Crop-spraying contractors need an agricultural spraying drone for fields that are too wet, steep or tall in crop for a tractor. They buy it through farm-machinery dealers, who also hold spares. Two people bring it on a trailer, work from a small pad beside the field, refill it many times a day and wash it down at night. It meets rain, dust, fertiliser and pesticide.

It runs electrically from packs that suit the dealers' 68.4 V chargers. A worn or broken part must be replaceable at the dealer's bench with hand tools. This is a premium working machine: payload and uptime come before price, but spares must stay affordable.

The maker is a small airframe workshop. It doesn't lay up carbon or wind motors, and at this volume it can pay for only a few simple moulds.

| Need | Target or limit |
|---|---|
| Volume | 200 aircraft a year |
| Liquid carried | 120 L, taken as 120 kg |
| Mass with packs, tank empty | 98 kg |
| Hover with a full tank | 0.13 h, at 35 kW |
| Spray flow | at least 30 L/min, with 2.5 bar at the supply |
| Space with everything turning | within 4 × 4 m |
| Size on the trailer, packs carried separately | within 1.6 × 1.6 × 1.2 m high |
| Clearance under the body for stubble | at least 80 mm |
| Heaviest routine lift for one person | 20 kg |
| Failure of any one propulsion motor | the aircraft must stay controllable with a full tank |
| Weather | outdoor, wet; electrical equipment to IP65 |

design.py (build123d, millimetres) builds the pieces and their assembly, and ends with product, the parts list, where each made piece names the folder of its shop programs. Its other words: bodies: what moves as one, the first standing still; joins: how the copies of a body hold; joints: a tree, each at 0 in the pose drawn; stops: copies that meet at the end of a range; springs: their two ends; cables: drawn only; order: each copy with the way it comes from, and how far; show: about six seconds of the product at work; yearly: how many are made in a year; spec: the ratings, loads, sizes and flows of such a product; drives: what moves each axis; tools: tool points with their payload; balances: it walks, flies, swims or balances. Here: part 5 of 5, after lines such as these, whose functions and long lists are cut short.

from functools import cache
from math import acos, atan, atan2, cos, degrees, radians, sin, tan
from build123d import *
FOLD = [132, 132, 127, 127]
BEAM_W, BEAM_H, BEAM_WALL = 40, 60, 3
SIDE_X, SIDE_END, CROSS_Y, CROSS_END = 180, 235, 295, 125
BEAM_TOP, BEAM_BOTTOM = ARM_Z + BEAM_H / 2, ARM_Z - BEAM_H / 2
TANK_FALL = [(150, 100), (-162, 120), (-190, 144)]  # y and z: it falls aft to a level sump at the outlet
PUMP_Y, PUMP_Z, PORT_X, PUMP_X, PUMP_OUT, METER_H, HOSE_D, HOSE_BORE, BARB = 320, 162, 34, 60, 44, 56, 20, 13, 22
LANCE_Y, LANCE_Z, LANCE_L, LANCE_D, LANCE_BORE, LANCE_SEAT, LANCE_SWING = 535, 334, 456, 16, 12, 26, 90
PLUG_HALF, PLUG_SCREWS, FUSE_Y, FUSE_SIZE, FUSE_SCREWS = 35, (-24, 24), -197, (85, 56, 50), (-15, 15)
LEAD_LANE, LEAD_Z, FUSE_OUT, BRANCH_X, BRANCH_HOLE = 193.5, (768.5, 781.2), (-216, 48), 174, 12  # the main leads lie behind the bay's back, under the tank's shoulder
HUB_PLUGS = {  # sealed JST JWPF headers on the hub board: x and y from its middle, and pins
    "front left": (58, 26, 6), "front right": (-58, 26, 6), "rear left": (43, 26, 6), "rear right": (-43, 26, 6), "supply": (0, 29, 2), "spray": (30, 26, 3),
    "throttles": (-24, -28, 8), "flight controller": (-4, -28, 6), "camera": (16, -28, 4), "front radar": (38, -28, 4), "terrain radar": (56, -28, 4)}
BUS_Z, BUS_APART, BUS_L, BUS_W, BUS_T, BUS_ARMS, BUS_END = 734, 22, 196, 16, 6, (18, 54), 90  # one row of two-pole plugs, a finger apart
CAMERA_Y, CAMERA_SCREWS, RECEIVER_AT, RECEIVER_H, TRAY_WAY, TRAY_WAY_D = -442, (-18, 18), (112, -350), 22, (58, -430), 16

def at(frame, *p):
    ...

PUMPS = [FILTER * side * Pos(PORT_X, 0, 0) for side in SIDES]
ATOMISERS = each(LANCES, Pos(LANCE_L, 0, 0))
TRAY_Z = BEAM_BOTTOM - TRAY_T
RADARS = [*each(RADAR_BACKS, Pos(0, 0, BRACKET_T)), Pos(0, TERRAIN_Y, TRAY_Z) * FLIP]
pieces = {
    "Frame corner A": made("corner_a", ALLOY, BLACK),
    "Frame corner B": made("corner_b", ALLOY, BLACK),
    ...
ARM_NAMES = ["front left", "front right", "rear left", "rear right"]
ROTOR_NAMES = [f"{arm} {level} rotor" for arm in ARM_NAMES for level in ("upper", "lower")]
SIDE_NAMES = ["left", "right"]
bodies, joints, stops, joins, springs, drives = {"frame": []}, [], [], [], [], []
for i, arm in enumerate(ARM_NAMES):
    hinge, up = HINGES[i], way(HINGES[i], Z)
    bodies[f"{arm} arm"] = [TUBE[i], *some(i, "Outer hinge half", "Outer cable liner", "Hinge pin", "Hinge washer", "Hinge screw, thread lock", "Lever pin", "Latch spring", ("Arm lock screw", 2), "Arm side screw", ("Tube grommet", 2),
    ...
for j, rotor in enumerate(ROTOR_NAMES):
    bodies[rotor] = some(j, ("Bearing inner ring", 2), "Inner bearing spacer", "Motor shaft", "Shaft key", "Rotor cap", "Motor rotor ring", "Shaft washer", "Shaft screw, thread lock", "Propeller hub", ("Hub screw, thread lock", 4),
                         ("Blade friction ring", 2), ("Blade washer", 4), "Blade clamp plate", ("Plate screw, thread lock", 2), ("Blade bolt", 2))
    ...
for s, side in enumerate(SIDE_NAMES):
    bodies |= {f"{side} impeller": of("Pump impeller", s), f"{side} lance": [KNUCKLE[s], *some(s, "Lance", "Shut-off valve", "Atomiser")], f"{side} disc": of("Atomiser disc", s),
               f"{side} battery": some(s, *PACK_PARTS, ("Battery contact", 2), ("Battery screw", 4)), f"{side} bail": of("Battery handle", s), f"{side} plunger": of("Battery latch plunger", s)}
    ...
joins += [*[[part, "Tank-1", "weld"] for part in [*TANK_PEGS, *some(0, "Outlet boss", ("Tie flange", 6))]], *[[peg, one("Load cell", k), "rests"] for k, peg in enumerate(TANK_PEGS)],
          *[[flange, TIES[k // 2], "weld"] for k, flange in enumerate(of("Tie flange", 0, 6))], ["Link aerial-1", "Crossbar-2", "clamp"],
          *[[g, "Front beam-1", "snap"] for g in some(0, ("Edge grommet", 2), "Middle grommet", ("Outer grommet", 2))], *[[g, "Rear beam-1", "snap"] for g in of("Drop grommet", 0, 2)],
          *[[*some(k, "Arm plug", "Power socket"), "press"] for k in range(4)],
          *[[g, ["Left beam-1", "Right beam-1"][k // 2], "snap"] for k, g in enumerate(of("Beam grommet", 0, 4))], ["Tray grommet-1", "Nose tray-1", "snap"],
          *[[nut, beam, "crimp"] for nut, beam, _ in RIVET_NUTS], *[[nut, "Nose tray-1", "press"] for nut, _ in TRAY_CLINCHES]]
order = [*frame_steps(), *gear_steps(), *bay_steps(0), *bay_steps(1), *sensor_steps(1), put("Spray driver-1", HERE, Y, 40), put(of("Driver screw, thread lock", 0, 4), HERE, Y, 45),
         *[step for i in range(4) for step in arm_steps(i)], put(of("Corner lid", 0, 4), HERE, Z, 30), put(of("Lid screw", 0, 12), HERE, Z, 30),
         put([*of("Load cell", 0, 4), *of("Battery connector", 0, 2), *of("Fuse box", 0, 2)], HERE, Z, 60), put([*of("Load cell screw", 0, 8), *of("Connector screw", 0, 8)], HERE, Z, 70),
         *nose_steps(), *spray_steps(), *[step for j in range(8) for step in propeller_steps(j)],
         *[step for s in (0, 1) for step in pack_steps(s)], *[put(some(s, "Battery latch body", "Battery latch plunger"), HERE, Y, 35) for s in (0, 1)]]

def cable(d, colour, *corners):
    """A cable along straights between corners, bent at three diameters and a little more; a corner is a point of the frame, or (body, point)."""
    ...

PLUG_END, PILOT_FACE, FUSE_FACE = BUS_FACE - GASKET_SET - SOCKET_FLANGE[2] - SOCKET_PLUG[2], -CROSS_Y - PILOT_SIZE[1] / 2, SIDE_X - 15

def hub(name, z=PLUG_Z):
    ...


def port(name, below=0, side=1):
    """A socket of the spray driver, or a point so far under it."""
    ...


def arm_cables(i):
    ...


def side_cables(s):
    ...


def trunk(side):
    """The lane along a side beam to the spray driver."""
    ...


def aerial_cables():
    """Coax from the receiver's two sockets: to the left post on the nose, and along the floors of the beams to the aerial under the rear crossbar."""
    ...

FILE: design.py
# Supply rails
#   68.4 V, 510 A in loaded hover, 1300 A for the seconds of full thrust: two packs in parallel, each through its 700 A connector, 50 mm2 leads and its 700 A fuse and cut-off switch to the
#     bus bars in their sealed housing. Either side alone carries a loaded hover for the minute of a landing.
#     A cut-off switch is open unless the interlock contact of its own connector is made, so the blades of an empty bay are dead while the other pack is on.
#   68.4 V, 128 A an arm, 325 A peak: 25 mm2 silicone pair from a plug on the housing through beams, corner and tubes to two splitters:
#     plus to the power splitter over the tube, which is in a plus socket of each controller, and minus to the return splitter under it, which is in a minus socket of each.
#     From there each speed controller takes only its own 64 A, 163 A peak; nothing passes through one controller to the other.
#     The arms have no fuses of their own, since one that blew would drop the aircraft; each controller limits its current.
#   68.4 V, 20 A: from the branch fuse of 25 A, on the bus side of the right fuse box, to the spray driver.
#   68.4 V, 0.5 A: from the branch fuse of 5 A, on the bus side of the left one, to the hub board; behind its surge clamp the flight controller (2 A) and the 12 V converter (1 A) have a fuse each.
#   12 V, 1 A: hub board's converter to camera, front and terrain radar; the flight controller feeds the receiver, the spray driver the rear radar.
# Drives and sensors
#   Each rotor motor: three phase leads from its own speed controller, which takes CAN from the hub board through the arm's signal splitter and falls back on a PWM line of its own; sensorless, braked electrically.
#   Pumps, atomisers and valves: one cable each from the spray driver, which also reads load cells, flow meters, level sensor and rear radar.
#   Arm lock switches: the front ones to the flight controller, the rear ones to the spray driver; the motors are armed only with all four levers shut.
#   Camera: video by Ethernet to the receiver.
#   Receiver: one coax to the link aerial in the left post on the nose, one to the aerial under the rear crossbar; it takes whichever hears better.
#   Stop: the remote's motor cut reaches the flight controller through the receiver; it disarms all drivers and opens both cut-off switches.
# Each cable runs to its keyed socket; signal plugs, ties and the braided sleeve round the three leads in each hinge are left off
cables = [
    *[c for i in range(4) for c in arm_cables(i)], *[c for s in (0, 1) for c in side_cables(s)], *aerial_cables(),
    cable(5, "black", (FUSE_FACE, -207, 804), (128, -207, 804), (95, -262, 775), (75, -339, 772), hub("supply", 772), hub("supply")),
    cable(7, "black", (-BRANCH_X, FUSE_Y, BEAM_TOP - BEAM_WALL), (-BRANCH_X, FUSE_Y, BUS_Z), *trunk(-1)),
    cable(4.5, "grey", hub("spray"), hub("spray", BUS_Z), (HUB_PLUGS["spray"][0], 7 - CROSS_Y, BUS_Z), (BRANCH_X, 7 - CROSS_Y, BUS_Z), *trunk(1)),
    *[cable(5, "black", (HUB_PLUGS[name][0], PILOT_FACE, 790), hub(name, 790), hub(name)) for name in ("flight controller", "throttles")],
    cable(4, "black", (16, CAMERA_Y - 8, 733), hub("camera", 733), hub("camera")),
    cable(4, "black", (-16, CAMERA_Y - 8, 733), (-16, CAMERA_Y + 10, 733), (-16, CAMERA_Y + 10, 760), (100, RECEIVER_AT[1] - 12, 760), (100, RECEIVER_AT[1] - 12, BEAM_BOTTOM + RECEIVER_H)),
    cable(4, "black", at(RADARS[0], 34, 20, 14), at(RADARS[0], 55, 20, 14), (55, TRAY_WAY[1], 680), (55, TRAY_WAY[1], 735), hub("front radar", 735), hub("front radar")),
    cable(4, "black", at(RADARS[2], 34, 0, 14), at(RADARS[2], 61, 0, 14), (61, TRAY_WAY[1], TRAY_Z - 14), (61, TRAY_WAY[1], 735), hub("terrain radar", 735), hub("terrain radar")),
    cable(4, "black", at(RADARS[1], 34, 0, 14), at(RADARS[1], 52, 0, 14), (-52, CROSS_Y + 30, 660), port("sensor", 22, -1), port("sensor", 0, -1)),
    cable(3.5, "grey", (22, PILOT_FACE, 790), (22, RECEIVER_AT[1], 790), (*RECEIVER_AT, 790), (*RECEIVER_AT, BEAM_BOTTOM + RECEIVER_H)),
    cable(3.5, "grey", port("sensor"), port("sensor", 20), (0, PUMP_Y + 72, 560), (0, PUMP_Y + 72, PUMP_Z), (0, PUMP_Y + PORT_X + 14, PUMP_Z))]

spin = lambda turns: {rotor: 360 * turns for rotor in ROTOR_NAMES}
spray = lambda turns: {f"{side} {what}": 360 * turns for side in SIDE_NAMES for what in ("pump", "atomiser")}
lances = lambda angle: {f"{side} lance": angle for side in SIDE_NAMES}
folds = lambda *arms: {f"{ARM_NAMES[i]} fold": FOLD[i] for i in arms}
stow = {name: angle for joint in joints for name, angle in joint.get("after", {}).items() if "fold" not in name}

product = {
    "name": "120 L crop spraying drone, coaxial multirotor",
    "yearly": 200,
    "pieces": pieces, "bodies": bodies, "joins": joins, "joints": joints, "stops": stops, "springs": springs,
    "drives": drives, "cables": cables, "order": order, "balances": True,
    "tools": [{"on": "Tank-1", "at": [0, 40, TANK_FALL[1][1]], "payload_kg": 120}],
    "show": [{"move": lances(LANCE_SWING), "seconds": 0.6}, {"move": spin(1), "seconds": 0.5}, {"move": {**spin(5), **spray(8)}, "seconds": 1.7, "steady": True}, {"move": spin(6), "seconds": 0.5},
             {"move": {**lances(0), **{name: value for name, value in stow.items() if "safety" in name}}, "seconds": 0.5},
             {"move": {name: value for name, value in stow.items() if "latch" in name or "handle" in name}, "seconds": 0.3}, {"move": {name: value + spin(6).get(name, 0) for name, value in stow.items()}, "seconds": 0.9},
             {"move": folds(0, 1), "seconds": 0.8}, {"move": folds(2, 3), "seconds": 0.8}],
    # The nose only sheds rain and spray: under it the bus bars lie in their sealed housing, the hub board has a thick coat and sealed headers, and each bought unit is sealed itself
    "spec": {"grams": 98000, "volts": 68.4, "watts": 35000, "run_hours": 0.13, "ip": 65, "use": "outdoor, wet", "rpm": 2070,
             "flows": [{"of": "water", "bar": 2.5, "in": at(PUMPS[s], PUMP_X - PORT_X, 0, PUMP_OUT), "out": at(ATOMISERS[s], -9, 0, -17), "bore": 8} for s in (0, 1)]},
}
